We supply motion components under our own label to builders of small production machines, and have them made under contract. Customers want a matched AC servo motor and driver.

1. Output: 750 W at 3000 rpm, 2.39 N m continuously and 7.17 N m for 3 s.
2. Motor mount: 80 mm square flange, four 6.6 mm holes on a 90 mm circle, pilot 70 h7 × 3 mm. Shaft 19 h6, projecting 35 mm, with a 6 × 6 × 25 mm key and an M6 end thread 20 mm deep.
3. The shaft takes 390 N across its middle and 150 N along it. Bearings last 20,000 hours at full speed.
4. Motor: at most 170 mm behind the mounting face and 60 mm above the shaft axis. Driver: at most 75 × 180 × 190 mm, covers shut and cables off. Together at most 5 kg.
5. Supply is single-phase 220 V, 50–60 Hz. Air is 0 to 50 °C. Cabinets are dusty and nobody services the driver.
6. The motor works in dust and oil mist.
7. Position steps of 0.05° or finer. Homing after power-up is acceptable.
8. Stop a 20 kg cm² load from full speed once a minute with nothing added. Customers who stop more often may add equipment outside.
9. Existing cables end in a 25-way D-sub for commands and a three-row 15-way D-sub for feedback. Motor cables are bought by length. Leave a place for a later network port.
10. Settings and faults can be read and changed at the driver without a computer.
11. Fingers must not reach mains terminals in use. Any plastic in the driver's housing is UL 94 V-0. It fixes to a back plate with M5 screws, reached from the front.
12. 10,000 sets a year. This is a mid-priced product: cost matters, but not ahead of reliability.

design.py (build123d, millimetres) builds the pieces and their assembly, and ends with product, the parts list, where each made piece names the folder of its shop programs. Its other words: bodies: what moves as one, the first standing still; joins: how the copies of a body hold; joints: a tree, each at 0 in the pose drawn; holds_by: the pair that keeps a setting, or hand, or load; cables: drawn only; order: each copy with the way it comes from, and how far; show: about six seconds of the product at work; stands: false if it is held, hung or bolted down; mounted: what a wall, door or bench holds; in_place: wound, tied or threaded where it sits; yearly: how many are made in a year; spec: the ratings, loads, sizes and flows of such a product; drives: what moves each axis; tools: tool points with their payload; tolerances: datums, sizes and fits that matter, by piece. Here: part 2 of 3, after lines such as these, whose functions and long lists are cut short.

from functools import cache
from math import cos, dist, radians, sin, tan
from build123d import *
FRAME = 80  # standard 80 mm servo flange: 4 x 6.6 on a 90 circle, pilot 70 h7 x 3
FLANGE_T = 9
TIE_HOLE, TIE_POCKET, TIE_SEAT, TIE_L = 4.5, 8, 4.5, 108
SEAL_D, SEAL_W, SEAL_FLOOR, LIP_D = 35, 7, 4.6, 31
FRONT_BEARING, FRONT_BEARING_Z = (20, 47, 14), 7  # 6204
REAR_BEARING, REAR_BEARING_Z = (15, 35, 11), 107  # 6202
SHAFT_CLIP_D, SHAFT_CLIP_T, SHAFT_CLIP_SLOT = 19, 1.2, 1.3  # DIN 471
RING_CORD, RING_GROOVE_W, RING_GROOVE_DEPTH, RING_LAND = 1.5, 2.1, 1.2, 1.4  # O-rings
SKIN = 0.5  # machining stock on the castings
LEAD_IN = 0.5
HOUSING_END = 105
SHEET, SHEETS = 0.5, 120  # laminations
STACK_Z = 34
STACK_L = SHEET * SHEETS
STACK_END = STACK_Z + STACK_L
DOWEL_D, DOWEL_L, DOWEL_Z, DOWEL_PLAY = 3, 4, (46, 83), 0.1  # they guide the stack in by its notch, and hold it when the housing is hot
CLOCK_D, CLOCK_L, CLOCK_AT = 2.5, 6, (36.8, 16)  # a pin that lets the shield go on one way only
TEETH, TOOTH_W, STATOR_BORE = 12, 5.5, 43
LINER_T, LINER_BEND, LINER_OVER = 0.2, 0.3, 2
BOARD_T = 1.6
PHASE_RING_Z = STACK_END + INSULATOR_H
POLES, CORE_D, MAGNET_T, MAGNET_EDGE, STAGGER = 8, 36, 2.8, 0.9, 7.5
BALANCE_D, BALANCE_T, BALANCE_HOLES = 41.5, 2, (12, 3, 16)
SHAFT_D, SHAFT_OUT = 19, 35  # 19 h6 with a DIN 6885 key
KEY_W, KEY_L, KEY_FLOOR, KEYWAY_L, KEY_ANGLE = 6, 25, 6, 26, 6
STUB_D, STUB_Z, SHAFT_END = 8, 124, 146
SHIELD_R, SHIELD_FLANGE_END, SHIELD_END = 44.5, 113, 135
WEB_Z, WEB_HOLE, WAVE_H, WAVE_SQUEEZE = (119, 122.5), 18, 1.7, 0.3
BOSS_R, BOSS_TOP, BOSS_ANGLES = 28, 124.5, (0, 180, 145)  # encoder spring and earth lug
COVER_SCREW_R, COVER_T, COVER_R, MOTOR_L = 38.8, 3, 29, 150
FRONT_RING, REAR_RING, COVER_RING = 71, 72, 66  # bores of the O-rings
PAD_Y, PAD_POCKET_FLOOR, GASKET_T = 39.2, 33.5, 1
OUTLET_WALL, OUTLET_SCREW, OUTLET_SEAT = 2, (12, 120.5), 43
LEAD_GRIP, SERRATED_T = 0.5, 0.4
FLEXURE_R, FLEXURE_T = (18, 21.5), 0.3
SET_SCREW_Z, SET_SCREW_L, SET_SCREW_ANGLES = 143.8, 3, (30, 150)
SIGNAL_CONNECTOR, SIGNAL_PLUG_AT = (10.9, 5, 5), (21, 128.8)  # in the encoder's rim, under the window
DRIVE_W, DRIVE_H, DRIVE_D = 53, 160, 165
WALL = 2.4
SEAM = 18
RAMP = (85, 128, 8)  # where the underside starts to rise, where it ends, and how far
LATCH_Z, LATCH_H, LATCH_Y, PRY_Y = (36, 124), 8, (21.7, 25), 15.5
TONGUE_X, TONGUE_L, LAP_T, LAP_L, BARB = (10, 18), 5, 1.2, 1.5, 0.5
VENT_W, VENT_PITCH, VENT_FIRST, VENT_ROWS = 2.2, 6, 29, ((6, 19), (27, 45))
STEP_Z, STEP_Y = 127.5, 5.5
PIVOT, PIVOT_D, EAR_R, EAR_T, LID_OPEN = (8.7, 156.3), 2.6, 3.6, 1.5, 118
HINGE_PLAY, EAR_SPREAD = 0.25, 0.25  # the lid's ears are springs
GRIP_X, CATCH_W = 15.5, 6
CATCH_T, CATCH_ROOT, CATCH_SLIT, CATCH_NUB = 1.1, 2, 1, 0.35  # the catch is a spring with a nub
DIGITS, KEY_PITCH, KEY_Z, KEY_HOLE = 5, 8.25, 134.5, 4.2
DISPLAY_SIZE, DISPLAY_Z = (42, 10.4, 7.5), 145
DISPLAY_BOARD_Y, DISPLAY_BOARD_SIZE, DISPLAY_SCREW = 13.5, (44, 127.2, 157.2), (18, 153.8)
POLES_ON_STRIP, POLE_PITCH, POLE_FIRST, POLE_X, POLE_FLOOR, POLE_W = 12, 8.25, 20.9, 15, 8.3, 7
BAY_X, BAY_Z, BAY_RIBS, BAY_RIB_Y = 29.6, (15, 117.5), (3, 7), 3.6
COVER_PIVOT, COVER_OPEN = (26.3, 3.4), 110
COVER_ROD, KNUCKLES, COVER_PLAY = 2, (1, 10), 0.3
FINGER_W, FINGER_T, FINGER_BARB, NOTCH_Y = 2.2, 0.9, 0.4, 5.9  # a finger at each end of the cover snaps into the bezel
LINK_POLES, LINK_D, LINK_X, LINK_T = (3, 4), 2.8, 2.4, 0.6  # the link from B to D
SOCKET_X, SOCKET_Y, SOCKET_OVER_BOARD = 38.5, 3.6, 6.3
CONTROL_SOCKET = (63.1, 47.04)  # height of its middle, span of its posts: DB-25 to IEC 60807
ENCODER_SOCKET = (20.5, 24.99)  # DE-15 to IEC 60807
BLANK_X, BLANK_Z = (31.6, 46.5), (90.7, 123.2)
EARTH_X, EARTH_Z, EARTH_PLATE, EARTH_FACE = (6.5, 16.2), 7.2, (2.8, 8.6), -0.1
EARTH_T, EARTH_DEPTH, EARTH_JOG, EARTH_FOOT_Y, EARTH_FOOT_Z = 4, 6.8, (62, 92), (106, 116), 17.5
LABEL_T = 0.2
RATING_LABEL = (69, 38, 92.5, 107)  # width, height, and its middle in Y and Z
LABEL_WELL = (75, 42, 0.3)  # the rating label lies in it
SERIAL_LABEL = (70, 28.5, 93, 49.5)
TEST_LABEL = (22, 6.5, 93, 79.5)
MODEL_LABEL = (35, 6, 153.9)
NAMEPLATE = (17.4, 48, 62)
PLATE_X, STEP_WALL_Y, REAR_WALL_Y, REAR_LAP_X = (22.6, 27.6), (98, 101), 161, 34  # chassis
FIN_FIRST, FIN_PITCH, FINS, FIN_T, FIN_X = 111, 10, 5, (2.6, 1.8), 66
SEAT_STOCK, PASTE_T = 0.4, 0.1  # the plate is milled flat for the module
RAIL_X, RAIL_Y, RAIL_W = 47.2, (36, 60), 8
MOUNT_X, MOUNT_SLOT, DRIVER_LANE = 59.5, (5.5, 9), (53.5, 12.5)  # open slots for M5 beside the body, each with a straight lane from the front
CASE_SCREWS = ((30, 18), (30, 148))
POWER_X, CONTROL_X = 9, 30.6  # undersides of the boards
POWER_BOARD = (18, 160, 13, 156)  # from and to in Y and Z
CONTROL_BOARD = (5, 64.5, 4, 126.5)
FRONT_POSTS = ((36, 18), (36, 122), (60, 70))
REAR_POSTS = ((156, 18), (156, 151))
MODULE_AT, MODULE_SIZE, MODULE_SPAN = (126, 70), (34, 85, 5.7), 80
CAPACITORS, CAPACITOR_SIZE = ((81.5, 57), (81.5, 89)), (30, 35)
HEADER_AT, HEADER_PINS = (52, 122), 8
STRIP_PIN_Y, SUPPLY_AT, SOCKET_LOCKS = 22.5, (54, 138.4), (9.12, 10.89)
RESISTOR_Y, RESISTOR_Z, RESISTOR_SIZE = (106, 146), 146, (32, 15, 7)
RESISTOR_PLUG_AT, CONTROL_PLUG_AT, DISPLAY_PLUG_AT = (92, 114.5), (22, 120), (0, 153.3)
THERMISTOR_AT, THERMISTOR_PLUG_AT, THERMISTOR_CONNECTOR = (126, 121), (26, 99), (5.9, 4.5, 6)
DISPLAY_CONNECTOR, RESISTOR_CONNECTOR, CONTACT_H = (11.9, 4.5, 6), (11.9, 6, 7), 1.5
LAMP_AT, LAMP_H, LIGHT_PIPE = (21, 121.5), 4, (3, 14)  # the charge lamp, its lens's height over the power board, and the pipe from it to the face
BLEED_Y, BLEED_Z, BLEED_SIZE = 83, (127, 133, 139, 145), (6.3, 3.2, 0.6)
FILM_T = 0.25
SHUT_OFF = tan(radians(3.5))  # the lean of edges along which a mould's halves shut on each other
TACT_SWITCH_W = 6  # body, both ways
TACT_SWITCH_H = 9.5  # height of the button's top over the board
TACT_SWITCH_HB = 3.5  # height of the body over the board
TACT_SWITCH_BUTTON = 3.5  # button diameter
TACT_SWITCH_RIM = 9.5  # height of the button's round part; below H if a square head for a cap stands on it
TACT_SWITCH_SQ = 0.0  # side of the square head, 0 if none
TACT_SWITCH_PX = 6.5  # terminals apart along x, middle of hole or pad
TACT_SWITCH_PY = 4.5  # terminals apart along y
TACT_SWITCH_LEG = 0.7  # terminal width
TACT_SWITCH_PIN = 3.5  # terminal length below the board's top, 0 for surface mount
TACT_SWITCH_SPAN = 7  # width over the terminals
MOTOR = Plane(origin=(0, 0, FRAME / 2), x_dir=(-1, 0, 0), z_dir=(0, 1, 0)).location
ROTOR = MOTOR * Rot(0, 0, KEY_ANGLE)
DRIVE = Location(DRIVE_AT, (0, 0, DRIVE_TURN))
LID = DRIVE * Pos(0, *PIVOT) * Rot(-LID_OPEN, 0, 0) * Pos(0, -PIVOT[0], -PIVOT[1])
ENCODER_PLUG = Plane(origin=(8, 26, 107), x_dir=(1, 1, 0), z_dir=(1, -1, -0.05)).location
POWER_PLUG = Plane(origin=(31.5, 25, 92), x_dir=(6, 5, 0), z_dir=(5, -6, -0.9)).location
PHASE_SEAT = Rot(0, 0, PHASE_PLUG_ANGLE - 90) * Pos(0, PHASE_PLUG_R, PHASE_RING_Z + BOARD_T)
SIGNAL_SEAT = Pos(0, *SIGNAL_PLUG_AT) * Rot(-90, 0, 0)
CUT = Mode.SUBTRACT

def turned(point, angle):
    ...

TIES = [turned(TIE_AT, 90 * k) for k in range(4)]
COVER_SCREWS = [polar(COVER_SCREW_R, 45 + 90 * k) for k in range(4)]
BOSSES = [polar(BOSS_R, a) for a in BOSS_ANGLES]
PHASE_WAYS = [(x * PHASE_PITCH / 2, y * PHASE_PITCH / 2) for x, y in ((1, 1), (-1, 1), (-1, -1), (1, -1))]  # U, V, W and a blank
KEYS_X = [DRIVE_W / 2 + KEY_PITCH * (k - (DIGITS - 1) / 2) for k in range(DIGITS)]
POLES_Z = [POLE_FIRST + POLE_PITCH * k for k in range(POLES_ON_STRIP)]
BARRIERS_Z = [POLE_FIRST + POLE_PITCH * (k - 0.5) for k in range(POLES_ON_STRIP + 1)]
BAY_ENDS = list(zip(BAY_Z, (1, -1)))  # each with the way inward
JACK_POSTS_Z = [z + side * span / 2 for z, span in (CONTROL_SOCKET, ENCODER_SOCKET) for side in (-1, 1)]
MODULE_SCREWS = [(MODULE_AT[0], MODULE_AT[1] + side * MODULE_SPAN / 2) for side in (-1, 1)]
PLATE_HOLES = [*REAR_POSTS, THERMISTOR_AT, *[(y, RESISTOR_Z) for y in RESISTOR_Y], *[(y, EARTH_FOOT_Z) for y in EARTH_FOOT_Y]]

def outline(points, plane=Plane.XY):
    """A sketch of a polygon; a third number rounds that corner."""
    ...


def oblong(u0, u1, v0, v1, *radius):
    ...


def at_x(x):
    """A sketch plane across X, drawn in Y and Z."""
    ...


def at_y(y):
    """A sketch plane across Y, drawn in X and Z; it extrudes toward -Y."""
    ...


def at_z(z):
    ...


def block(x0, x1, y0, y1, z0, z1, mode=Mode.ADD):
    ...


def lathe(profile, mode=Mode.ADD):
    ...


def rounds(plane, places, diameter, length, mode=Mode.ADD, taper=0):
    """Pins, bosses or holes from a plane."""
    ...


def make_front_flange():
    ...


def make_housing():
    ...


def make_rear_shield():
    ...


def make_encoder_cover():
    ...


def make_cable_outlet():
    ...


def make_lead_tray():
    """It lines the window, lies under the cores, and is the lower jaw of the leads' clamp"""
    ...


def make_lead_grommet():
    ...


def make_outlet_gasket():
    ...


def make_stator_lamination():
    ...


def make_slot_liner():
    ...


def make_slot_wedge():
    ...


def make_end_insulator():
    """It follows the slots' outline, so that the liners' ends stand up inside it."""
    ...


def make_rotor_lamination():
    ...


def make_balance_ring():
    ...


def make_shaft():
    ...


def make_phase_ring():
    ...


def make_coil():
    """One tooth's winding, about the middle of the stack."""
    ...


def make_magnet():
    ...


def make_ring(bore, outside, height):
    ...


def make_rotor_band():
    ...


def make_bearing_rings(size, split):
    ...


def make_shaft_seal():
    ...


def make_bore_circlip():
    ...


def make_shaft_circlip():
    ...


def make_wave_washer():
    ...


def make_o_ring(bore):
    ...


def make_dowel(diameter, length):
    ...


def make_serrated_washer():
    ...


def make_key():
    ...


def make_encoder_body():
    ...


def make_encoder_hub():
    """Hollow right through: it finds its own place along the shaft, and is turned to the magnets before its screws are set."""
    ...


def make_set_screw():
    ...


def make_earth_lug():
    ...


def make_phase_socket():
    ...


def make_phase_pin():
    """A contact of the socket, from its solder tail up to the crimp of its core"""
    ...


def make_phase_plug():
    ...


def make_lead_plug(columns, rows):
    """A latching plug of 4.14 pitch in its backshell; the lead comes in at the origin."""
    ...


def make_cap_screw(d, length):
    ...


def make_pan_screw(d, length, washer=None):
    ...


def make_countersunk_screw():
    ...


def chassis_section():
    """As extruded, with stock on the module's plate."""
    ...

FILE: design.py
def make_chassis():
    width, depth = MOUNT_SLOT
    with BuildPart() as chassis:
        extrude(outline(chassis_section()), DRIVE_H)
        block(0, PLATE_X[0], STEP_WALL_Y[0], DRIVE_D, 0, DRIVE_H, CUT)
        for z in LATCH_Z:
            extrude(outline(oblong(*LATCH_Y, z - LATCH_H / 2, z + LATCH_H / 2, 1.3), at_x(DRIVE_W)), -WALL, mode=CUT)
        with BuildSketch(at_y(DRIVE_D)):
            with Locations((MOUNT_X, 0), (MOUNT_X, DRIVE_H)):
                SlotOverall(2 * depth, width, rotation=90)
        extrude(amount=DRIVE_D - REAR_WALL_Y, mode=CUT)
        for z0, z1 in ((0, DRIVER_LANE[1]), (DRIVE_H - DRIVER_LANE[1], DRIVE_H)):
            block(DRIVER_LANE[0], FIN_X, 0, FIN_FIRST + FIN_PITCH * (FINS - 0.5), z0, z1, CUT)
        rounds(at_x(PLATE_X[0]), PLATE_HOLES, 3, PLATE_X[1] - PLATE_X[0], CUT)
        rounds(at_x(PLATE_X[0]), MODULE_SCREWS, 4, PLATE_X[1] - PLATE_X[0], CUT)
        rounds(at_x(RAIL_X), FRONT_POSTS, 3, DRIVE_W - RAIL_X, CUT)
        rounds(at_y(DRIVE_D), CASE_SCREWS, 3, DRIVE_D - REAR_WALL_Y + 2.5, CUT)
    return chassis.part


def case_side(inset):
    """The case seen from its side, or the room inside it, which is open toward the bezel."""
    start, end, rise = RAMP
    front = SEAM - 10 * bool(inset)
    return [(front, inset), (start, inset), (end, rise + inset), (DRIVE_D - inset, rise + inset), (DRIVE_D - inset, DRIVE_H - inset), (front, DRIVE_H - inset)]


@cache
def case_room():
    root = WALL + 0.28
    with BuildPart() as room:
        loft([outline(case_side(root), at_x(WALL)), outline(case_side(root - (DRIVE_W - WALL) * tan(radians(0.55))), at_x(DRIVE_W))])
    return room.part


def make_case():
    play = 0.2
    with BuildPart() as case:
        extrude(outline(case_side(0), at_x(0)), DRIVE_W - WALL - play)
        fillet(case.faces().sort_by(Axis.X)[0].edges().filter_by(lambda e: e.center().Y > SEAM + 1), 0.8)
        add(case_room(), mode=CUT)
        extrude(outline(label_outline(LABEL_WELL), Plane.YZ.shift_origin((0, *RATING_LABEL[2:]))), LABEL_WELL[2], mode=CUT)
        block(PLATE_X[0] - play, DRIVE_W, STEP_WALL_Y[0] - play, DRIVE_D - WALL - 0.1, -1, DRIVE_H, CUT)  # the fins stand free
        block(REAR_LAP_X - play, DRIVE_W, STEP_WALL_Y[0], DRIVE_D, -1, DRIVE_H, CUT)
        for y in RAIL_Y:
            block(RAIL_X - play, DRIVE_W, y - RAIL_W / 2 - 0.6, y + RAIL_W / 2 + 0.6, -1, DRIVE_H, CUT)
        for z in LATCH_Z:
            block(0, WALL, *LATCH_Y, z - LATCH_H / 2, z + LATCH_H / 2, CUT)
        for x0, x1 in VENT_ROWS:
            last = DRIVE_D - 9 if x1 < PLATE_X[0] else STEP_WALL_Y[0] - 6
            with BuildSketch():
                with Locations(*[((x0 + x1) / 2, y) for y in range(VENT_FIRST, last, VENT_PITCH)]):
                    SlotOverall(x1 - x0, VENT_W)
            extrude(amount=DRIVE_H, mode=CUT)
        block(TONGUE_X[0] - 0.15, TONGUE_X[1] + 0.15, SEAM, SEAM + TONGUE_L + 0.3, 0, DRIVE_H, CUT)
        with Locations(*[Location((x, DRIVE_D, z), (-90, 0, 0)) for x, z in CASE_SCREWS]):
            CounterSinkHole(1.7, 3.36, depth=4, counter_sink_angle=90)
    return case.part


def bezel_body(inset):
    """The bezel's outside, or the room inside it, which is open to the rear."""
    lean, back = 0.17, SEAM + bool(inset)
    side = [(inset, inset + lean), (back, inset), (back, DRIVE_H - inset), (STEP_Y + inset, DRIVE_H - inset - lean * 0.7), (STEP_Y + inset, STEP_Z - inset), (inset, STEP_Z - inset - 0.1)]
    with BuildPart() as body:
        extrude(outline(side, at_x(0)), DRIVE_W)
        if inset:
            extrude(outline([(inset + lean, 0), (DRIVE_W - inset - lean, 0), (DRIVE_W - inset, back), (inset, back)]), DRIVE_H, mode=Mode.INTERSECT)
            for x0, x1 in ((0, EAR_T + 2.4), (DRIVE_W, DRIVE_W - EAR_T - 2.4)):  # the wall steps in behind the lid's ears
                lean_in = 0.12 if x1 > x0 else -0.12
                extrude(outline([(x0, 0), (x1 + lean_in, 0), (x1, SEAM - 1.5), (x0, SEAM - 1.5)], at_z(PIVOT[1] - EAR_R - 3)), 12, dir=(0, 0, 1), mode=CUT)
        else:
            fillet(body.edges().filter_by(lambda e: e.center().Y < 0.01), 0.8)
    return body.part


def finger_notch(end, inward):
    """The limits of the notch at one end of the terminal bay."""
    return -1, WALL + 0.2, NOTCH_Y, POLE_FLOOR, *sorted((end, end - inward * (FINGER_BARB + COVER_PLAY)))


def make_bezel():
    y, z = PIVOT
    stop = [turned(p, -LID_OPEN) for p in ((0, EAR_R), (-9, EAR_R))]
    ear_well = [(STEP_Y - 1, z - 5.2), (y + 4.6, z - 5.2, 4.2), (y + 4.6, z + 0.9), *[(y + a, z + b) for a, b in stop[1:]], (STEP_Y - 1, DRIVE_H + 3)]
    catch, tip, half = LATCH_Y[0] + 0.1, LATCH_Y[1] - 0.2, LATCH_H / 2 - 1.4
    with BuildPart() as hook:
        arm = [(-0.2, 1), (1.5, 1), (1, tip), (0.3, tip), (-BARB, catch + 0.5), (-BARB, catch), (0.1, catch), (0.1, PRY_Y, 0.25), (-0.2, PRY_Y)]
        extrude(outline([(WALL + a, *rest) for a, *rest in arm]), LATCH_H, both=True)
        extrude(outline([(0, -half - 0.3), (tip, -half), (tip, half), (0, half + 0.3)], at_x(0)), 2 * WALL, both=True, mode=Mode.INTERSECT)
    with BuildPart() as pin:  # its shoulder spreads the lid's ear, whose friction keeps the lid where it is put
        shoulder, r = EAR_T - EAR_SPREAD, PIVOT_D / 2
        lathe([(0, 0.1), (r - 0.4, 0.1), (r, 0.5), (r, shoulder), (EAR_R - 0.6, shoulder), (EAR_R - 0.3, EAR_T + 0.15), (0, EAR_T + 0.15)])
    with BuildPart() as bezel:
        add(bezel_body(0))
        add(bezel_body(WALL), mode=CUT)
        extrude(outline(oblong(DRIVE_W - LAP_T + 0.02, DRIVE_W, 0.2, DRIVE_H - 0.2), at_y(SEAM)), LAP_L - 0.1, dir=(0, 1, 0), taper=1)  # laps over the chassis
        for x, way in ((0, 1), (DRIVE_W, -1)):
            extrude(outline(ear_well, at_x(x)), EAR_T + 0.15, dir=(way, 0, 0), mode=CUT)
            add(Pos(x, y, z) * Rot(0, 90 * way, 0) * pin.part)
            for mid in LATCH_Z:
                block(x, x + way * (WALL + 0.1), PRY_Y, SEAM + LAP_L, mid - LATCH_H / 2 - 0.3, mid + LATCH_H / 2 + 0.3, CUT)
                add(Pos(x, 0, mid) * Rot(0, 90 - 90 * way, 0) * hook.part)
        for z0 in (0.1, DRIVE_H - WALL + 0.1):
            extrude(outline(oblong(*TONGUE_X, z0, z0 + WALL - 0.2), at_y(SEAM)), TONGUE_L, dir=(0, 1, 0), taper=1)
        # terminal bay, open to the left for the wires, with a rib between each group of poles
        block(-1, BAY_X, -1, WALL + 0.01, *BAY_Z, CUT)
        block(-1, WALL + 2, 0, POLE_FLOOR, *BAY_Z, CUT)
        for end, inward in BAY_ENDS:
            block(*finger_notch(end, inward), CUT)
        for k in BAY_RIBS:
            extrude(outline(oblong(0.2, WALL, BARRIERS_Z[k] - 0.7, BARRIERS_Z[k] + 0.7), at_y(POLE_FLOOR)), POLE_FLOOR - BAY_RIB_Y, dir=(0, -1, 0), taper=1.5)
        block(WALL + 0.17, PLATE_X[0] + 0.6, -1, WALL, WALL + 0.17, EARTH_Z + EARTH_PLATE[1] / 2 + 0.5, CUT)
        with BuildSketch(at_y(WALL)):
            for mid, span in (CONTROL_SOCKET, ENCODER_SOCKET):
                with Locations((SOCKET_X, mid)):
                    RectangleRounded(10.4, span - 2, 1)
                    SlotCenterToCenter(span, 5.8, rotation=90)
        extrude(amount=WALL, mode=CUT)
        # communication port: a blank that hangs on six webs
        block(*BLANK_X, 0, WALL, *BLANK_Z, CUT)
        block(BLANK_X[0] + 1.3, BLANK_X[1] - 1.3, 0.7, WALL, BLANK_Z[0] + 1.3, BLANK_Z[1] - 1.3)
        middle = sum(BLANK_X) / 2
        block(middle - 0.7, middle + 0.7, 1, WALL, *BLANK_Z)
        for web in (BLANK_Z[0] + 9, BLANK_Z[1] - 9):
            block(*BLANK_X, 1, WALL, web - 0.7, web + 0.7)
        w, h, _ = DISPLAY_SIZE
        block((DRIVE_W - w) / 2 - 0.25, (DRIVE_W + w) / 2 + 0.25, STEP_Y, STEP_Y + WALL, DISPLAY_Z - h / 2 - 0.25, DISPLAY_Z + h / 2 + 0.25, CUT)
        rounds(at_y(STEP_Y + WALL), [(x, KEY_Z) for x in KEYS_X], KEY_HOLE, WALL, CUT)
        rounds(at_y(WALL), [(POWER_X + BOARD_T + LAMP_H, LAMP_AT[1])], LIGHT_PIPE[0] - 0.02, WALL, CUT)
        block((DRIVE_W - CATCH_W) / 2 - 0.3, (DRIVE_W + CATCH_W) / 2 + 0.3, STEP_Y, STEP_Y + WALL, STEP_Z + 0.1, STEP_Z + 2.4, CUT)
        bosses = [(DRIVE_W / 2 + side * DISPLAY_SCREW[0], DISPLAY_SCREW[1]) for side in (-1, 1)]
        rounds(at_y(DISPLAY_BOARD_Y), bosses, 4.6, DISPLAY_BOARD_Y - STEP_Y - WALL, taper=-1)
        rounds(at_y(DISPLAY_BOARD_Y), bosses, 1.8, 6.2, CUT, taper=0.5)
    return bezel.part


def lid_body(inset):
    bottom, top, back = STEP_Z + 0.3, PIVOT[1] + EAR_R, STEP_Y + bool(inset)
    side = [(0.3 + inset, bottom + inset + 0.1), (back, bottom + inset), (back, top + inset), (1.5 + inset, top + inset)]
    with BuildPart() as body:
        extrude(outline(side, at_x(inset)), DRIVE_W - 2 * inset)
        fillet(body.edges().filter_by(lambda e: e.length > 20 and abs(e.center().X - DRIVE_W / 2) > 1 and e.center().Y < 4), 2.2 - inset)
    return body.part


def between_ears():
    """The room between the lid's ears, which widens to the rear by their draft."""
    back = PIVOT[0] + EAR_R + 2
    with BuildPart() as room:
        extrude(outline([(EAR_T, STEP_Y), (DRIVE_W - EAR_T, STEP_Y), (DRIVE_W - EAR_T + 0.1, back), (EAR_T - 0.1, back)]), 2 * DRIVE_H)
    return room.part


def catch_plan(margin=0.0):
    """The lid's catch seen from above, or with its slits; each has draft toward the rear."""
    root, end = CATCH_W / 2 + margin, STEP_Y + WALL + 1.8
    tip = root + (end - CATCH_ROOT) * (SHUT_OFF if margin else -SHUT_OFF)
    return [(DRIVE_W / 2 + x, y) for x, y in ((-root, CATCH_ROOT), (root, CATCH_ROOT), (tip, end), (-tip, end))]


def make_lid():
    y, z = PIVOT
    low, behind, crest = STEP_Z + 0.3, STEP_Y + WALL, STEP_Z + 0.1 - CATCH_NUB
    with BuildPart() as catch:  # its nub drops behind the bezel's wall, and lets go at about 5 N
        side = [(CATCH_ROOT, low + 0.07), (behind - 0.3, low - 0.03), (behind + 0.6, crest), (behind + 0.8, crest), (behind + 1.8, low + 0.1), (behind + 1.8, low + CATCH_T - 0.1), (CATCH_ROOT, low + CATCH_T + 0.07)]
        extrude(outline(side, at_x(0)), DRIVE_W, dir=(1, 0, 0))
        extrude(outline(catch_plan()), DRIVE_H, mode=Mode.INTERSECT)
    with BuildPart() as grip:
        with Locations((GRIP_X, 3.9, STEP_Z + 0.4)):
            Sphere(6.2)
        block(0, DRIVE_W, -4, 1, STEP_Z + 0.4, DRIVE_H, Mode.INTERSECT)
    with BuildPart() as lid:
        add(lid_body(0))
        add(lid_body(EAR_T), mode=CUT)
        block(EAR_T, DRIVE_W - EAR_T, 0, STEP_Y, z + EAR_R - 0.8, DRIVE_H + 1, CUT)
        add(grip.part)
        for x in (0, DRIVE_W - EAR_T):
            with BuildSketch(at_x(x)):
                with Locations(PIVOT):
                    Circle(EAR_R)
                    Rectangle(y - STEP_Y, 2 * EAR_R, align=(Align.MAX, Align.CENTER))
                    Circle((PIVOT_D + HINGE_PLAY) / 2, mode=CUT)  # the ears spring apart over their pins
            extrude(amount=EAR_T)
        add(between_ears(), mode=CUT)
        extrude(outline(catch_plan(CATCH_SLIT), at_z(STEP_Z)), EAR_T + 1, mode=CUT)
        add(catch.part)
    return lid.part


def finger_plan():
    lean = (POLE_FLOOR - 1.9) * SHUT_OFF
    return [(0.2, 1.9), (0.2 + FINGER_W, 1.9), (0.2 + FINGER_W - lean, POLE_FLOOR), (0.2 + lean, POLE_FLOOR)]


def cover_finger(edge, inward):
    """A spring with a ramp either side of its barb: a long lead-in, and 35 degrees to hold."""
    out, crest, tip = -COVER_PLAY - FINGER_BARB, NOTCH_Y + 0.6, POLE_FLOOR - 0.4
    side = [(1.9, 0), (crest - 1, -0.05), (crest, out), (crest + 0.2, out), (tip, 0.1), (tip, FINGER_T - 0.1), (1.9, FINGER_T)]
    with BuildPart() as finger:
        extrude(outline([(y, edge + inward * z) for y, z in side], at_x(0)), POLE_X, dir=(1, 0, 0))
        extrude(outline(finger_plan()), DRIVE_H, mode=Mode.INTERSECT)
    return finger.part


def make_terminal_cover():
    x, y = COVER_PIVOT
    low, high, right = BAY_Z[0] + COVER_PLAY, BAY_Z[1] - COVER_PLAY, x + 2.1
    section = [(0.2, 0.5, 0.8), (right, 0.5, 1), (right, 1.9), (1.7, 1.9), (1.65, 3.3), (0.15, 3.3)]
    with BuildPart() as clip:
        with BuildSketch():
            Rectangle(4.1, 1.6, align=(Align.CENTER, Align.MAX))
            Circle(2.05)
            Circle((COVER_ROD + HINGE_PLAY) / 2, mode=CUT)
            Rectangle(COVER_ROD - 0.35, 3, align=(Align.CENTER, Align.MIN), mode=CUT)
        extrude(amount=4, both=True)
        extrude(outline([(-3, -3.45), (3, -3.3), (3, 3.3), (-3, 3.45)], at_x(0)), 3, both=True, mode=Mode.INTERSECT)
    with BuildPart() as cover:
        extrude(outline(section, at_z(low)), high - low, dir=(0, 0, 1))
        for k in KNUCKLES:
            add(Pos(x, y, POLES_Z[k]) * clip.part)
        for end, inward in BAY_ENDS:  # clear of the poles' lanes; together they let go at about 6 N
            edge = end + inward * COVER_PLAY
            block(0, 2, 1.9, POLE_FLOOR, edge, edge + inward * (FINGER_T + 1), CUT)
            add(cover_finger(edge, inward))
    return cover.part


def earth_leg(front):
    """The bracket's long leg in Y and Z: along the floor, then up to its foot on the chassis; an ear reaches round the lowest standoff."""
    h, end, chamfer = EARTH_PLATE[1] / 2, EARTH_FOOT_Y[1] + 5.5, SKIN + LEAD_IN
    (y, z), ear = FRONT_POSTS[0], 5.5
    return [(front, EARTH_Z - h + chamfer), (front + chamfer, EARTH_Z - h), (EARTH_JOG[0] + 1.5, EARTH_Z - h, 5), (EARTH_JOG[1] + 1.5, EARTH_FOOT_Z - h, 5), (end, EARTH_FOOT_Z - h, 2), (end, EARTH_FOOT_Z + h, 2),
            (EARTH_JOG[1], EARTH_FOOT_Z + h, 5), (EARTH_JOG[0], EARTH_Z + h, 5), (y + ear, EARTH_Z + h, 2), (y + ear, z + ear, 5), (y - ear, z + ear, 5), (y - ear, EARTH_Z + h, 2),
            (front + chamfer, EARTH_Z + h), (front, EARTH_Z + h - chamfer)]


@cache
def earth_casting():
    (tip, _), foot, front, back = EARTH_PLATE, PLATE_X[0], EARTH_FACE - SKIN, EARTH_FACE + EARTH_DEPTH
    plan = [(tip, front + SKIN + LEAD_IN), (tip + SKIN + LEAD_IN, front), (foot, front), (foot, DRIVE_D), (foot - EARTH_T, DRIVE_D), (foot - EARTH_T, back, 1.5), (tip, back - 0.4, 0.8)]
    with BuildPart() as casting:
        extrude(outline(earth_leg(front), at_x(foot)), foot - tip + 1, dir=(-1, 0, 0), taper=1)
        extrude(outline(plan), 2 * EARTH_FOOT_Z, mode=Mode.INTERSECT)
        rounds(at_x(PLATE_X[0]), [(y, EARTH_FOOT_Z) for y in EARTH_FOOT_Y], 3.4, -EARTH_T, CUT, taper=-2.5)
        rounds(at_x(PLATE_X[0]), FRONT_POSTS[:1], 6.5, -EARTH_T, CUT, taper=-2.5)  # the standoff points the arm at its window
    return casting.part


def make_earth_bracket():
    with BuildPart() as bracket:
        add(earth_casting())
        block(0, DRIVE_W, EARTH_FACE - 1, EARTH_FACE, 0, 2 * EARTH_Z, CUT)
        rounds(at_y(EARTH_FACE), [(x, EARTH_Z) for x in EARTH_X], 4, -EARTH_DEPTH - 1.5, CUT)
    return bracket.part


def film_shapes():
    """Outline and window of the insulating sheet, in Y and Z."""
    (y, z), (w, h, _) = MODULE_AT, MODULE_SIZE
    return oblong(STEP_WALL_Y[0] + 1, POWER_BOARD[1], 23.5, RESISTOR_Z - 9, 1.5), oblong(y - w / 2 - 0.5, y + w / 2 + 0.5, z - h / 2 - 0.5, THERMISTOR_AT[1] + 4, 1)


def make_insulating_sheet():
    edge, window = film_shapes()
    with BuildPart() as film:
        extrude(outline(edge), FILM_T)
        extrude(outline(window), FILM_T, mode=CUT)
    return film.part


def wall_sheet_outline():
    """The sheet between the capacitors and the wall behind them, in X and Z; it stands out past the wall's corner"""
    reach = CAPACITOR_SIZE[0] / 2 + 2
    return oblong(PLATE_X[0] - 3.6, DRIVE_W - WALL - 1, CAPACITORS[0][1] - reach, CAPACITORS[1][1] + reach, 1.5)


def make_wall_sheet():
    with BuildPart() as film:
        extrude(outline(wall_sheet_outline()), FILM_T)
    return film.part


def label_outline(size):
    w, h = size[:2]
    return oblong(-w / 2, w / 2, -h / 2, h / 2, 1)


def make_label(size):
    with BuildPart() as label:
        extrude(outline(label_outline(size)), LABEL_T)
    return label.part


def make_rating_label():
    return make_label(RATING_LABEL)


def make_serial_label():
    return make_label(SERIAL_LABEL)


def make_test_label():
    return make_label(TEST_LABEL)


def make_model_label():
    return make_label(MODEL_LABEL)


def make_nameplate():
    return make_label(NAMEPLATE)


def power_board_shapes():
    """Outline, holes for screws, and holes for the thick leads."""
    leads = [((STRIP_PIN_Y, z), 1.6) for z in POLES_Z] + [((y + side * 5, z), 2) for y, z in CAPACITORS for side in (-1, 1)]
    leads += [((RESISTOR_PLUG_AT[0], RESISTOR_PLUG_AT[1] + side * 3.96), 1.7) for side in (-1, 1)]
    leads += [((MODULE_AT[0] + y, MODULE_AT[1] + z), 1.5) for y, z in module_pins().values()]
    leads += [((SUPPLY_AT[0] + y, SUPPLY_AT[1] + z), 1.5) for y, z in ((-19.25, 5.38), (-19.25, -5.38), (19.25, -5.38), (19.25, 2.63))]
    return oblong(*POWER_BOARD), [*[(p, 3.2) for p in (*FRONT_POSTS, *REAR_POSTS)], *[(p, 9) for p in MODULE_SCREWS]], leads


def control_board_shapes():
    y0, y1, z0, z1 = CONTROL_BOARD
    locks = [((y0 + back, z + side * span / 2), 3.2) for back, (z, span) in zip(SOCKET_LOCKS, (CONTROL_SOCKET, ENCODER_SOCKET)) for side in (-1, 1)]
    stop, top = DISPLAY_BOARD_Y + BOARD_T + 0.2, DISPLAY_BOARD_SIZE[1] + 2.6  # a tab backs the display board up behind the keys
    edge = [(y0, z0), (y1, z0), (y1, z1), (stop + 7, z1, 1), (stop + 7, top), (stop, top), (stop, z1 - 3, 1), (y0, z1 - 3)]
    return edge, [(p, 3.2) for p in FRONT_POSTS], locks


def display_board_shapes():
    w, z0, z1 = DISPLAY_BOARD_SIZE
    legs = [((x - DRIVE_W / 2 + a * TACT_SWITCH_PY / 2, KEY_Z + b * TACT_SWITCH_PX / 2), 1) for x in KEYS_X for a in (-1, 1) for b in (-1, 1)]
    return oblong(-w / 2, w / 2, z0, z1), [((side * DISPLAY_SCREW[0], DISPLAY_SCREW[1]), 2.4) for side in (-1, 1)], legs


def make_board(edge, screws, leads):
    holes = screws + leads
    with BuildPart() as board:
        extrude(outline(edge), BOARD_T)
        for size in {diameter for _, diameter in holes}:
            rounds(Plane.XY, [place for place, diameter in holes if diameter == size], size, BOARD_T, CUT)
    return board.part


def make_power_board():
    return make_board(*power_board_shapes())


def make_control_board():
    return make_board(*control_board_shapes())


def make_display_board():
    return make_board(*display_board_shapes())


# ---- Drive: bought pieces ----
def make_terminal_strip():
    low, high, top = BARRIERS_Z[0] - 0.7, BARRIERS_Z[-1] + 0.7, POWER_X + BOARD_T
    x, y = COVER_PIVOT
    with BuildPart() as strip:
        extrude(outline([(4.5, 3.6), (x - 2.6, 3.6), (x - 2.6, y - 1.1), (x + 1, y - 1.1), (x + 1, POWER_BOARD[0] + 4), (20, POWER_BOARD[0] + 9), (top, POWER_BOARD[0] + 9), (top, POWER_BOARD[0] - 0.3), (4.5, POWER_BOARD[0] - 0.3)],
                        at_z(low)), high - low, dir=(0, 0, 1))
        for z in POLES_Z:
            block(0, DRIVE_W, 0, POLE_FLOOR, z - POLE_W / 2, z + POLE_W / 2, CUT)
        rounds(at_z(low), [COVER_PIVOT], COVER_ROD, high - low)
        rounds(at_y(POLE_FLOOR), [(POLE_X, z) for z in POLES_Z], 3, -8, CUT)
    return strip.part


def make_brake_link():
    """A loop of insulated wire with a fork at each end; it comes out when a resistor outside takes over."""
    (low, high), y, heel, bend = (POLES_Z[k] for k in LINK_POLES), POLE_FLOOR - LINK_D / 2 - 0.1, POLE_X - 4, 2.2
    with BuildPart() as link:
        with BuildLine() as loop:
            FilletPolyline((heel, y, low), (LINK_X, y, low), (LINK_X, y, high), (heel, y, high), radius=bend)
        with BuildSketch(at_x(heel)):
            with Locations((y, low)):
                Circle(LINK_D / 2)
        sweep(path=loop.line)
        for z in (low, high):
            with BuildSketch(at_y(POLE_FLOOR)):
                with Locations((POLE_X - 1.5, z)):
                    RectangleRounded(9, 6, 1)
                with Locations((POLE_X + 2, z)):
                    SlotCenterToCenter(4, 3.2, mode=CUT)
            extrude(amount=LINK_T)
    return link.part


def d_shape(length, width, radius):
    lean = width / 2 * tan(radians(10))
    return [(-length / 2 - lean, width / 2, radius), (-length / 2 + lean, -width / 2, radius), (length / 2 - lean, -width / 2, radius), (length / 2 + lean, width / 2, radius)]


def make_socket_shell(span):
    """A D-shell's steel front, about the middle of its flange; it mates along +Z."""
    with BuildPart() as shell:
        extrude(outline(oblong(-span / 2 - 2.9, span / 2 + 2.9, -6.2, 6.2, 1)), -0.8)
        extrude(outline(d_shape(span - 9.3, 7.9, 2.4)), 6)
        extrude(outline(d_shape(span - 10.5, 6.7, 1.8), at_z(-0.8)), 6.8, mode=CUT)
        rounds(Plane.XY, [(-span / 2, 0), (span / 2, 0)], 3.1, -0.8, CUT)
    return shell.part


def make_socket_body(span, rows, pitch):
    with BuildPart() as body:
        block(-span / 2 - 2.9, span / 2 + 2.9, -SOCKET_OVER_BOARD, 6.2, -13, -0.8)
        extrude(outline(d_shape(span - 10.5, 6.7, 1.8), at_z(-0.8)), 6.7)
        rounds(at_z(5.9), [((i - (count - 1) / 2) * pitch + shift, y) for count, y, shift in rows for i in range(count)], 1.2, -5, CUT)
        rounds(at_z(-0.8), [(-span / 2, 0), (span / 2, 0)], 2.85, -6, CUT)
    return body.part


def make_standoff(height, across=5.5, thread=3, stud=5):
    with BuildPart() as standoff:
        with BuildSketch():
            RegularPolygon(across / 2, 6, major_radius=False)
        extrude(amount=height)
        lathe([(0, -stud), (thread / 2 - 0.3, -stud), (thread / 2, -stud + 0.3), (thread / 2, 0), (0, 0)])
        rounds(at_z(height), [(0, 0)], thread, -min(6, height - 0.8), CUT)
    return standoff.part


def make_power_module():
    """Rectifier, brake switch and inverter in one package; its cooled face lies on Z = 0 and its pins go through the board."""
    w, length, thick = MODULE_SIZE
    reach, half = PLATE_X[0] - PASTE_T - POWER_X + 1.2, 0.3
    with BuildPart() as module:
        extrude(outline(oblong(-w / 2, w / 2, -length / 2, length / 2, 1)), thick)
        rounds(Plane.XY, [(0, -MODULE_SPAN / 2), (0, MODULE_SPAN / 2)], 4.5, thick, CUT)
        for x, y in module_pins().values():
            side = 1 if x > 0 else -1
            leg = [(side * (w / 2 - 1), 3), (x + side * half, 3), (x + side * half, reach), (x - side * half, reach), (x - side * half, 3 + 2 * half), (side * (w / 2 - 1), 3 + 2 * half)]
            extrude(outline(leg, at_y(-y)), 0.55, both=True)
    return module.part


def make_thermal_paste():
    w, length, _ = MODULE_SIZE
    with BuildPart() as film:
        extrude(outline(oblong(-w / 2, w / 2, -length / 2, length / 2, 1)), PASTE_T)
        rounds(Plane.XY, [(0, -MODULE_SPAN / 2), (0, MODULE_SPAN / 2)], 4.5, PASTE_T, CUT)
    return film.part


def make_module_screw():
    """Its plain and spring washers are captive; the plain one bears on Z = 0."""
    with BuildPart() as screw:
        add(Pos(0, 0, 1.5) * make_pan_screw(4, 14))
        lathe([(0, 0), (4, 0), (4, 0.6), (3.6, 0.6), (3.6, 1.5), (0, 1.5)])
    return screw.part


def make_thermistor():
    """A bead potted in the barrel of a ring lug."""
    with BuildPart() as sensor:
        add(make_earth_lug())
        rounds(at_x(4.2), [(0, 1.65)], 2, 4.8)
    return sensor.part


def module_pins():
    """Pin names and places, seen from the top of the board."""
    power = ["W", "V", "U", "N", "N1", "P", "B", "P1", "R", "S", "T"]
    control = ["VBW", "VSW", None, "VBV", "VSV", None, "VBU", "VSU", None, "WP", "VP", "UP", "WN", "VN", "UN", "AIN", "FO", "CIN", "VCC", "GND", None]
    row = MODULE_SIZE[0] / 2 + 2
    pins = {name: (-row, (k - 5) * 7) for k, name in enumerate(power)}
    return pins | {name: (row, (k - 10) * 3.5) for k, name in enumerate(control) if name}


def make_bus_capacitor():
    d, h = CAPACITOR_SIZE
    with BuildPart() as can:
        lathe([(0, 0), (d / 2, 0, 0.8), (d / 2, 2.5), (d / 2 - 0.8, 3.5), (d / 2, 4.5), (d / 2, h, 1.5), (d / 2 - 3, h), (d / 2 - 3, h - 0.4), (0, h - 0.4)])
    return can.part


def make_braking_resistor():
    length, w, h = RESISTOR_SIZE
    span = RESISTOR_Y[1] - RESISTOR_Y[0]
    with BuildPart() as resistor:
        extrude(outline(oblong(-span / 2 - 4, span / 2 + 4, -w / 2, w / 2, 2)), 1.5)
        extrude(outline(oblong(-w / 2, w / 2, 0.5, h, 1), at_x(0)), length / 2, both=True)
        rounds(Plane.XY, [(-span / 2, 0), (span / 2, 0)], 3.4, 1.5, CUT)
    return resistor.part


def make_bleed_resistor():
    length, w, h = BLEED_SIZE
    with BuildPart() as resistor:
        block(-length / 2, length / 2, -w / 2, w / 2, 0, h)
    return resistor.part


def make_charge_lamp():
    """A diode lying in its holder; it shines toward -X."""
    with BuildPart() as lamp:
        block(-2.5, 2.5, -2.2, 2.2, 0, LAMP_H + 2.2)
        rounds(at_x(-2.5), [(0, LAMP_H)], 3, -3)
    return lamp.part


def make_light_pipe():
    """Its head lies on the bezel's face, at Z = 0."""
    d, length = LIGHT_PIPE
    with BuildPart() as pipe:
        lathe([(0, -length), (d / 2 - 0.3, -length), (d / 2, 0.3 - length), (d / 2, 0), (2.2, 0), (2.2, 0.5), (1.6, 1), (0, 1)])
    return pipe.part


def header_places():
    return [((k - (HEADER_PINS - 1) / 2) * 2.54, side * 1.27) for k in range(HEADER_PINS) for side in (-1, 1)]


def make_pin_header():
    with BuildPart() as header:
        block(-HEADER_PINS * 1.27, HEADER_PINS * 1.27, -2.5, 2.5, 0, 2.5)
        for x, y in header_places():
            block(x - 0.32, x + 0.32, y - 0.32, y + 0.32, 2.5, 17)
    return header.part


def make_pin_socket():
    with BuildPart() as socket:
        block(-HEADER_PINS * 1.27, HEADER_PINS * 1.27, -2.5, 2.5, 0, 8.5)
        for x, y in header_places():
            block(x - 0.36, x + 0.36, y - 0.36, y + 0.36, 2, 8.5, CUT)
    return socket.part


def make_wire_socket(length, width, height):
    with BuildPart() as socket:
        block(-length / 2, length / 2, -width / 2, width / 2, 0, height)
        block(-length / 2 + 0.8, length / 2 - 0.8, -width / 2 + 0.8, width / 2 - 0.8, 1.5, height, CUT)
        block(-1, 1, 0, width / 2, 2.5, height, CUT)  # keyway
    return socket.part


def make_wire_plug(length, width, height):
    with BuildPart() as plug:
        block(-length / 2 + 0.78, length / 2 - 0.78, -width / 2 + 0.78, width / 2 - 0.78, 1.5, height + 2)
        block(-0.9, 0.9, 0, width / 2, 3, height + 2)
        block(-length / 2 + 1.2, length / 2 - 1.2, -width / 6, width / 6, CONTACT_H, height + 2, CUT)  # the cores go in to their crimp contacts
    return plug.part


def segments():
    """Five figures of seven bars and a point."""
    bars = [(0, y, 3.2, 0.8) for y in (-3.3, 0, 3.3)] + [(x, y, 0.8, 2.3) for x in (-2.15, 2.15) for y in (-1.65, 1.65)] + [(3.5, -3.3, 0.8, 0.8)]
    with BuildSketch(at_z(DISPLAY_SIZE[2])) as figures:
        for x, y, w, h in bars:
            with Locations(*[(digit - DRIVE_W / 2 + x + 0.12 * y, y) for digit in KEYS_X]):
                Rectangle(w, h)
    return figures.sketch


@cache
def make_display_lens():
    w, h, depth = DISPLAY_SIZE
    with BuildPart() as lens:
        block(-w / 2 + 0.5, w / 2 - 0.5, -h / 2 + 0.8, h / 2 - 0.8, 0.5, depth - 1)
        extrude(segments(), -1)
    return lens.part


def make_display_reflector():
    w, h, depth = DISPLAY_SIZE
    with BuildPart() as reflector:
        block(-w / 2, w / 2, -h / 2, h / 2, 0, depth)
        add(make_display_lens(), mode=CUT)
    return reflector.part


def make_tact_switch_body():
    side, pin = TACT_SWITCH_W / 2, TACT_SWITCH_PX / 2
    leg = [(side - 0.3, 1), (side - 0.3, 1.3), (side + 0.7, 1.3), (side + 0.7, 0.3), (TACT_SWITCH_SPAN / 2, 0.3), (TACT_SWITCH_SPAN / 2, 0), (side + 0.4, 0), (side + 0.4, 1)]
    if TACT_SWITCH_PIN:  # kinked, so that it holds in the board until it is soldered
        leg = [(side - 0.3, 1), (side - 0.3, 1.3), (pin + 0.15, 1.3), (pin + 0.15, 0), (TACT_SWITCH_SPAN / 2, -1), (pin + 0.15, -2), (pin + 0.1, -TACT_SWITCH_PIN),
               (pin - 0.1, -TACT_SWITCH_PIN), (pin - 0.15, -2), (TACT_SWITCH_SPAN / 2 - 0.3, -1), (pin - 0.15, 0), (pin - 0.15, 1)]
    with BuildPart() as body:
        with Locations((0, 0, (TACT_SWITCH_HB - 0.4) / 2)):
            Box(TACT_SWITCH_W, TACT_SWITCH_W, TACT_SWITCH_HB - 0.4)
        with Locations((0, 0, TACT_SWITCH_HB - 0.2)):
            Box(TACT_SWITCH_W - 0.3, TACT_SWITCH_W - 0.3, 0.4)  # the steel cover
        with Locations(*[(s * 0.38 * TACT_SWITCH_W, t * 0.38 * TACT_SWITCH_W, TACT_SWITCH_HB + 0.1) for s in (-1, 1) for t in (-1, 1)]):
            Cylinder(0.07 * TACT_SWITCH_W, 0.2)  # the pegs that rivet it on
        with Locations((0, 0, TACT_SWITCH_HB)):
            Cylinder(TACT_SWITCH_BUTTON / 2 + 0.1, 2.6, mode=Mode.SUBTRACT)
        for y in (-TACT_SWITCH_PY / 2, TACT_SWITCH_PY / 2):
            with BuildSketch(Plane.XZ.offset(y)):
                with BuildLine():
                    Polyline(*leg, close=True)
                make_face()
                mirror(about=Plane.YZ)
            extrude(amount=TACT_SWITCH_LEG / 2, both=True)
    return body.part


def make_tact_switch_button():
    with BuildPart() as button:
        with Locations((0, 0, TACT_SWITCH_HB - 0.8)):
            Cylinder(TACT_SWITCH_BUTTON / 2, TACT_SWITCH_RIM - TACT_SWITCH_HB + 0.8, align=(Align.CENTER, Align.CENTER, Align.MIN))
        chamfer(button.faces().sort_by(Axis.Z)[-1].edges(), 0.15)
        if TACT_SWITCH_SQ:
            with Locations((0, 0, (TACT_SWITCH_RIM + TACT_SWITCH_H) / 2)):
                Box(TACT_SWITCH_SQ, TACT_SWITCH_SQ, TACT_SWITCH_H - TACT_SWITCH_RIM)  # a cap presses onto it
    return button.part


def make_spring_washer():
    with BuildPart() as washer:
        lathe(oblong(2.05, 3.8, 0, 0.9))
        block(0, 4, -0.15, 0.15, 0, 0.9, CUT)
    return washer.part


def facing_right(x, y=0, z=0):
    """A place in the drive with its X along the depth, its Y up and its Z to the right."""
    return DRIVE * Plane(origin=(x, y, z), x_dir=(0, 1, 0), z_dir=(1, 0, 0)).location


def facing_left(x, y=0, z=0):
    return DRIVE * Plane(origin=(x, y, z), x_dir=(0, 1, 0), z_dir=(-1, 0, 0)).location

def facing_front(x, y, z, along=(1, 0, 0)):
    return DRIVE * Plane(origin=(x, y, z), x_dir=along, z_dir=(0, -1, 0)).location


def facing_rear(x, y, z):
    return DRIVE * Plane(origin=(x, y, z), x_dir=(-1, 0, 0), z_dir=(0, 1, 0)).location


if __name__ == "__main__":
    flip = Rot(180, 0, 0)
    stator_sheet, rotor_sheet, liner, coil, magnet = make_stator_lamination(), make_rotor_lamination(), make_slot_liner(), make_coil(), make_magnet()
    insulator, balance_ring, wedge, set_screw = make_end_insulator(), make_balance_ring(), make_slot_wedge(), make_set_screw()
    front_inner, front_outer = make_bearing_rings(FRONT_BEARING, 28.6)
    rear_inner, rear_outer = make_bearing_rings(REAR_BEARING, 21.4)
    tie_screw, cover_screw, pan_screw, module_screw = make_cap_screw(4, TIE_L), make_cap_screw(3, 8), make_pan_screw(3, 6), make_module_screw()
    dowel, serrated_washer, bracket_screw, phase_pin = make_dowel(DOWEL_D, DOWEL_L), make_serrated_washer(), make_pan_screw(3, 8), make_phase_pin()
    terminal_screw, earth_screw, tapping_screw, case_screw = make_pan_screw(3, 7, 6.4), make_pan_screw(4, 8), make_pan_screw(2.2, 6.5), make_countersunk_screw()
    short_post, middle_post, long_post, jack_post = make_standoff(12), make_standoff(15), make_standoff(20), make_standoff(4.8, 4.75, 2.85, 5)
    washer, spring_washer, switch_body, switch_button = make_ring(4.3, 9, 0.8), make_spring_washer(), make_tact_switch_body(), make_tact_switch_button()
    display_socket, display_plug = make_wire_socket(*DISPLAY_CONNECTOR), make_wire_plug(*DISPLAY_CONNECTOR)
    power_top, control_top = POWER_X + BOARD_T, CONTROL_X + BOARD_T
    control_socket, encoder_socket = (facing_front(SOCKET_X, SOCKET_Y, z, (0, 0, -1)) for z, _ in (CONTROL_SOCKET, ENCODER_SOCKET))
    display_ends = facing_rear(DRIVE_W / 2 - DISPLAY_PLUG_AT[0], DISPLAY_BOARD_Y + BOARD_T, DISPLAY_PLUG_AT[1]), facing_right(control_top, *CONTROL_PLUG_AT)
    resistor_end = facing_right(power_top, *RESISTOR_PLUG_AT) * Rot(0, 0, 90)
    bleed_resistor = make_bleed_resistor()
    groove_z = RING_LAND + RING_GROOVE_W / 2
    assembly = Compound(children=[
        MOTOR * make_housing(),  # Housing-1
        MOTOR * make_front_flange(),  # Front flange-1
        MOTOR * make_rear_shield(),  # Rear shield-1
        MOTOR * make_encoder_cover(),  # Encoder cover-1
        MOTOR * make_cable_outlet(),  # Cable outlet-1
        MOTOR * make_lead_grommet(),  # Lead grommet-1
        MOTOR * Pos(0, PAD_Y + GASKET_T - 0.1, OUTLET_SCREW[1]) * Rot(90, 0, 0) * make_outlet_gasket(),  # Outlet gasket-1
        MOTOR * make_lead_tray(),  # Lead tray-1
        MOTOR * Pos(*CLOCK_AT, HOUSING_END - CLOCK_L / 2) * make_dowel(CLOCK_D, CLOCK_L),  # Shield dowel-1
        MOTOR * Pos(0, FRAME / 2, NAMEPLATE[2]) * Rot(-90, 0, 0) * make_nameplate(),  # Nameplate-1
        *[MOTOR * Pos(0, 0, STACK_Z + SHEET * k) * stator_sheet for k in range(SHEETS)],  # Stator lamination
        *[MOTOR * Pos(0, FRAME / 2, z) * Rot(90, 0, 0) * dowel for z in DOWEL_Z],  # Stator dowel
        *[MOTOR * Pos(0, 0, STACK_Z - LINER_OVER) * Rot(0, 0, (k + 0.5) * 360 / TEETH) * liner for k in range(TEETH)],  # Slot liner
        *[MOTOR * Pos(0, 0, STACK_Z - LINER_OVER) * Rot(0, 0, (k + 0.5) * 360 / TEETH) * wedge for k in range(TEETH)],  # Slot wedge
        MOTOR * Pos(0, 0, STACK_Z) * flip * insulator,  # End insulator-1
        MOTOR * Pos(0, 0, STACK_END) * insulator,  # End insulator-2
        *[MOTOR * Pos(0, 0, STACK_Z + STACK_L / 2) * Rot(0, 0, k * 360 / TEETH) * coil for k in range(TEETH)],  # Stator coil
        MOTOR * Pos(0, 0, PHASE_RING_Z) * make_phase_ring(),  # Phase ring-1
        MOTOR * PHASE_SEAT * make_phase_socket(),  # Phase socket-1
        *[MOTOR * PHASE_SEAT * Pos(*place) * phase_pin for place in PHASE_WAYS],  # Phase pin
        MOTOR * PHASE_SEAT * make_phase_plug(),  # Phase plug-1
        ROTOR * make_shaft(),  # Shaft-1
        ROTOR * Pos(KEY_FLOOR, 0, KEYWAY_L - SHAFT_OUT - KEY_L / 2) * Rot(0, 90, 0) * make_key(),  # Key-1
        *[ROTOR * Pos(0, 0, STACK_Z + SHEET * k) * Rot(0, 0, STAGGER * (2 * k // SHEETS)) * rotor_sheet for k in range(SHEETS)],  # Rotor lamination
        *[ROTOR * Pos(0, 0, STACK_Z + row * STACK_L / 2) * Rot(0, 0, STAGGER * row + k * 360 / POLES) * magnet for row in range(2) for k in range(POLES)],  # Rotor magnet
        ROTOR * Pos(0, 0, STACK_Z - BALANCE_T) * make_rotor_band(),  # Rotor band-1
        *[ROTOR * Pos(0, 0, z) * balance_ring for z in (STACK_Z - BALANCE_T, STACK_END)],  # Balance ring
        ROTOR * Pos(0, 0, FRONT_BEARING_Z) * front_inner,  # Front bearing inner-1
        MOTOR * Pos(0, 0, FRONT_BEARING_Z) * front_outer,  # Front bearing outer-1
        ROTOR * Pos(0, 0, REAR_BEARING_Z) * rear_inner,  # Rear bearing inner-1
        MOTOR * Pos(0, 0, REAR_BEARING_Z) * rear_outer,  # Rear bearing outer-1
        MOTOR * Pos(0, 0, FRONT_BEARING_Z + FRONT_BEARING[2] + 0.05) * make_bore_circlip(),  # Bore circlip-1
        ROTOR * Pos(0, 0, FRONT_BEARING_Z - SHAFT_CLIP_T - 0.05) * make_shaft_circlip(),  # Shaft circlip-1
        MOTOR * Pos(0, 0, REAR_BEARING_Z + REAR_BEARING[2] - WAVE_SQUEEZE / 2) * make_wave_washer(),  # Wave washer-1
        MOTOR * Pos(0, 0, SEAL_FLOOR - SEAL_W) * make_shaft_seal(),  # Shaft seal-1
        MOTOR * Pos(0, 0, FLANGE_T + groove_z) * make_o_ring(FRONT_RING),  # Front O-ring-1
        MOTOR * Pos(0, 0, HOUSING_END - groove_z) * make_o_ring(REAR_RING),  # Rear O-ring-1
        MOTOR * Pos(0, 0, SHIELD_END + RING_GROOVE_DEPTH / 2) * make_o_ring(COVER_RING),  # Cover O-ring-1
        *[MOTOR * Pos(x, y, TIE_SEAT) * flip * tie_screw for x, y in TIES],  # Tie screw, thread lock
        MOTOR * make_encoder_body(),  # Encoder body-1
        ROTOR * make_encoder_hub(),  # Encoder hub-1
        *[ROTOR * Rot(0, 0, angle) * Pos(STUB_D / 2 - 0.01 + SET_SCREW_L, 0, SET_SCREW_Z) * Rot(0, 90, 0) * set_screw for angle in SET_SCREW_ANGLES],  # Encoder screw, thread lock
        MOTOR * SIGNAL_SEAT * make_wire_plug(*SIGNAL_CONNECTOR),  # Signal plug-1
        *[MOTOR * Pos(x, y, BOSS_TOP + FLEXURE_T) * pan_screw for x, y in BOSSES[:2]],  # Spring screw, thread lock
        MOTOR * Pos(*BOSSES[2], BOSS_TOP) * serrated_washer,  # Serrated washer-1
        MOTOR * Pos(*BOSSES[2], BOSS_TOP + SERRATED_T) * Rot(0, 0, BOSS_ANGLES[2] - 100) * make_earth_lug(),  # Earth lug-1
        MOTOR * Pos(*BOSSES[2], BOSS_TOP + SERRATED_T + 0.75) * pan_screw,  # Pan screw-1
        *[MOTOR * Pos(x, y, SHIELD_END + COVER_T) * cover_screw for x, y in COVER_SCREWS],  # Cover screw, thread lock
        *[MOTOR * Pos(side * OUTLET_SCREW[0], OUTLET_SEAT, OUTLET_SCREW[1]) * Rot(-90, 0, 0) * cover_screw for side in (-1, 1)],  # Cover screw, thread lock
        ENCODER_PLUG * make_lead_plug(5, 3),  # Encoder plug-1
        POWER_PLUG * Rot(0, 0, 90) * make_lead_plug(2, 2),  # Power plug-1
        DRIVE * make_chassis(),  # Chassis-1
        DRIVE * make_case(),  # Case-1
        DRIVE * make_bezel(),  # Bezel-1
        LID * make_lid(),  # Lid-1
        DRIVE * make_terminal_cover(),  # Terminal cover-1
        DRIVE * make_earth_bracket(),  # Earth bracket-1
        facing_right(PLATE_X[0] - FILM_T) * make_insulating_sheet(),  # Insulating sheet-1
        facing_front(0, STEP_WALL_Y[0], 0) * make_wall_sheet(),  # Wall sheet-1
        facing_right(POWER_X) * make_power_board(),  # Power board-1
        facing_right(CONTROL_X) * make_control_board(),  # Control board-1
        facing_rear(DRIVE_W / 2, DISPLAY_BOARD_Y, 0) * make_display_board(),  # Display board-1
        DRIVE * make_terminal_strip(),  # Terminal strip-1
        *[facing_front(POLE_X, POLE_FLOOR - 0.8 - LINK_T * (k in LINK_POLES), z) * terminal_screw for k, z in enumerate(POLES_Z)],  # Terminal screw
        DRIVE * make_brake_link(),  # Brake link-1
        facing_left(PLATE_X[0], *MODULE_AT) * make_thermal_paste(),  # Thermal paste-1
        facing_left(PLATE_X[0] - PASTE_T, *MODULE_AT) * make_power_module(),  # Power module-1
        facing_left(PLATE_X[0], *THERMISTOR_AT) * Rot(0, 0, 180) * make_thermistor(),  # Thermistor-1
        facing_right(control_top, *THERMISTOR_PLUG_AT) * make_wire_socket(*THERMISTOR_CONNECTOR),  # Thermistor socket-1
        facing_right(control_top, *THERMISTOR_PLUG_AT) * make_wire_plug(*THERMISTOR_CONNECTOR),  # Thermistor plug-1
        *[facing_left(PLATE_X[0] - PASTE_T - MODULE_SIZE[2], y, z) * module_screw for y, z in MODULE_SCREWS],  # Module screw
        *[facing_right(power_top, y, z) * make_bus_capacitor() for y, z in CAPACITORS],  # Bus capacitor
        facing_left(PLATE_X[0], sum(RESISTOR_Y) / 2, RESISTOR_Z) * make_braking_resistor(),  # Braking resistor-1
        resistor_end * make_wire_socket(*RESISTOR_CONNECTOR),  # Resistor socket-1
        resistor_end * make_wire_plug(*RESISTOR_CONNECTOR),  # Resistor plug-1
        *[facing_right(power_top, BLEED_Y, z) * bleed_resistor for z in BLEED_Z],  # Bleed resistor
        facing_right(power_top, *LAMP_AT) * make_charge_lamp(),  # Charge lamp-1
        facing_front(power_top + LAMP_H, 0, LAMP_AT[1]) * make_light_pipe(),  # Light pipe-1
        facing_right(power_top, *HEADER_AT) * make_pin_header(),  # Pin header-1
        facing_left(CONTROL_X, *HEADER_AT) * make_pin_socket(),  # Pin socket-1
        control_socket * make_socket_shell(CONTROL_SOCKET[1]),  # Control socket shell-1
        control_socket * make_socket_body(CONTROL_SOCKET[1], ((13, 1.42, 0), (12, -1.42, 0)), 2.77),  # Control socket body-1
        encoder_socket * make_socket_shell(ENCODER_SOCKET[1]),  # Encoder socket shell-1
        encoder_socket * make_socket_body(ENCODER_SOCKET[1], ((5, 1.98, 0.5), (5, 0, -0.6), (5, -1.98, 0.5)), 2.29),  # Encoder socket body-1
        *[facing_front(SOCKET_X, SOCKET_Y, z, (0, 0, 1)) * jack_post for z in JACK_POSTS_Z],  # Jack post
        *[place * display_socket for place in display_ends],  # Display socket
        *[place * display_plug for place in display_ends],  # Display plug
        facing_front(DRIVE_W / 2, DISPLAY_BOARD_Y, DISPLAY_Z) * make_display_reflector(),  # Display reflector-1
        facing_front(DRIVE_W / 2, DISPLAY_BOARD_Y, DISPLAY_Z) * make_display_lens(),  # Display lens-1
        *[facing_front(x, DISPLAY_BOARD_Y, KEY_Z, (0, 0, 1)) * switch_body for x in KEYS_X],  # Key switch
        *[facing_front(x, DISPLAY_BOARD_Y, KEY_Z) * switch_button for x in KEYS_X],  # Key button
        *[facing_rear(DRIVE_W / 2 + side * DISPLAY_SCREW[0], DISPLAY_BOARD_Y + BOARD_T, DISPLAY_SCREW[1]) * tapping_screw for side in (-1, 1)],  # Display screw
        *[facing_left(PLATE_X[0], y, z) * short_post for y, z in REAR_POSTS],  # Rear standoff
        *[facing_left(RAIL_X, y, z) * middle_post for y, z in FRONT_POSTS],  # Control standoff
        *[facing_left(CONTROL_X, y, z) * long_post for y, z in FRONT_POSTS],  # Power standoff
        *[facing_left(POWER_X, y, z) * pan_screw for y, z in (*FRONT_POSTS, *REAR_POSTS)],  # Pan screw
        *[facing_left(PLATE_X[0] - 1.5, y, RESISTOR_Z) * pan_screw for y in RESISTOR_Y],  # Pan screw
        facing_left(PLATE_X[0] - 0.75, *THERMISTOR_AT) * pan_screw,  # Pan screw-9
        *[facing_left(PLATE_X[0] - EARTH_T, y, EARTH_FOOT_Z) * serrated_washer for y in EARTH_FOOT_Y],  # Serrated washer
        *[facing_left(PLATE_X[0] - EARTH_T - SERRATED_T, y, EARTH_FOOT_Z) * bracket_screw for y in EARTH_FOOT_Y],  # Bracket screw
        *[facing_rear(x, DRIVE_D, z) * case_screw for x, z in CASE_SCREWS],  # Case screw
        *[facing_front(x, EARTH_FACE, EARTH_Z) * washer for x in EARTH_X],  # Earth washer
        *[facing_front(x, EARTH_FACE - 0.8, EARTH_Z) * spring_washer for x in EARTH_X],  # Earth spring washer
        *[facing_front(x, EARTH_FACE - 1.7, EARTH_Z) * earth_screw for x in EARTH_X],  # Earth screw
        facing_left(LABEL_WELL[2], *RATING_LABEL[2:]) * make_rating_label(),  # Rating label-1
        facing_left(0, *SERIAL_LABEL[2:]) * make_serial_label(),  # Serial label-1
        facing_left(0, *TEST_LABEL[2:]) * make_test_label(),  # Test label-1
        facing_front(DRIVE_W / 2, STEP_Y, MODEL_LABEL[2]) * make_model_label(),  # Model label-1
    ])


def spot(place, *point):
    return [round(v, 3) for v in (place * Pos(*point)).position]


def way(place, *direction):
    return [round(v, 5) for v in (place * Pos(*direction)).position - place.position]
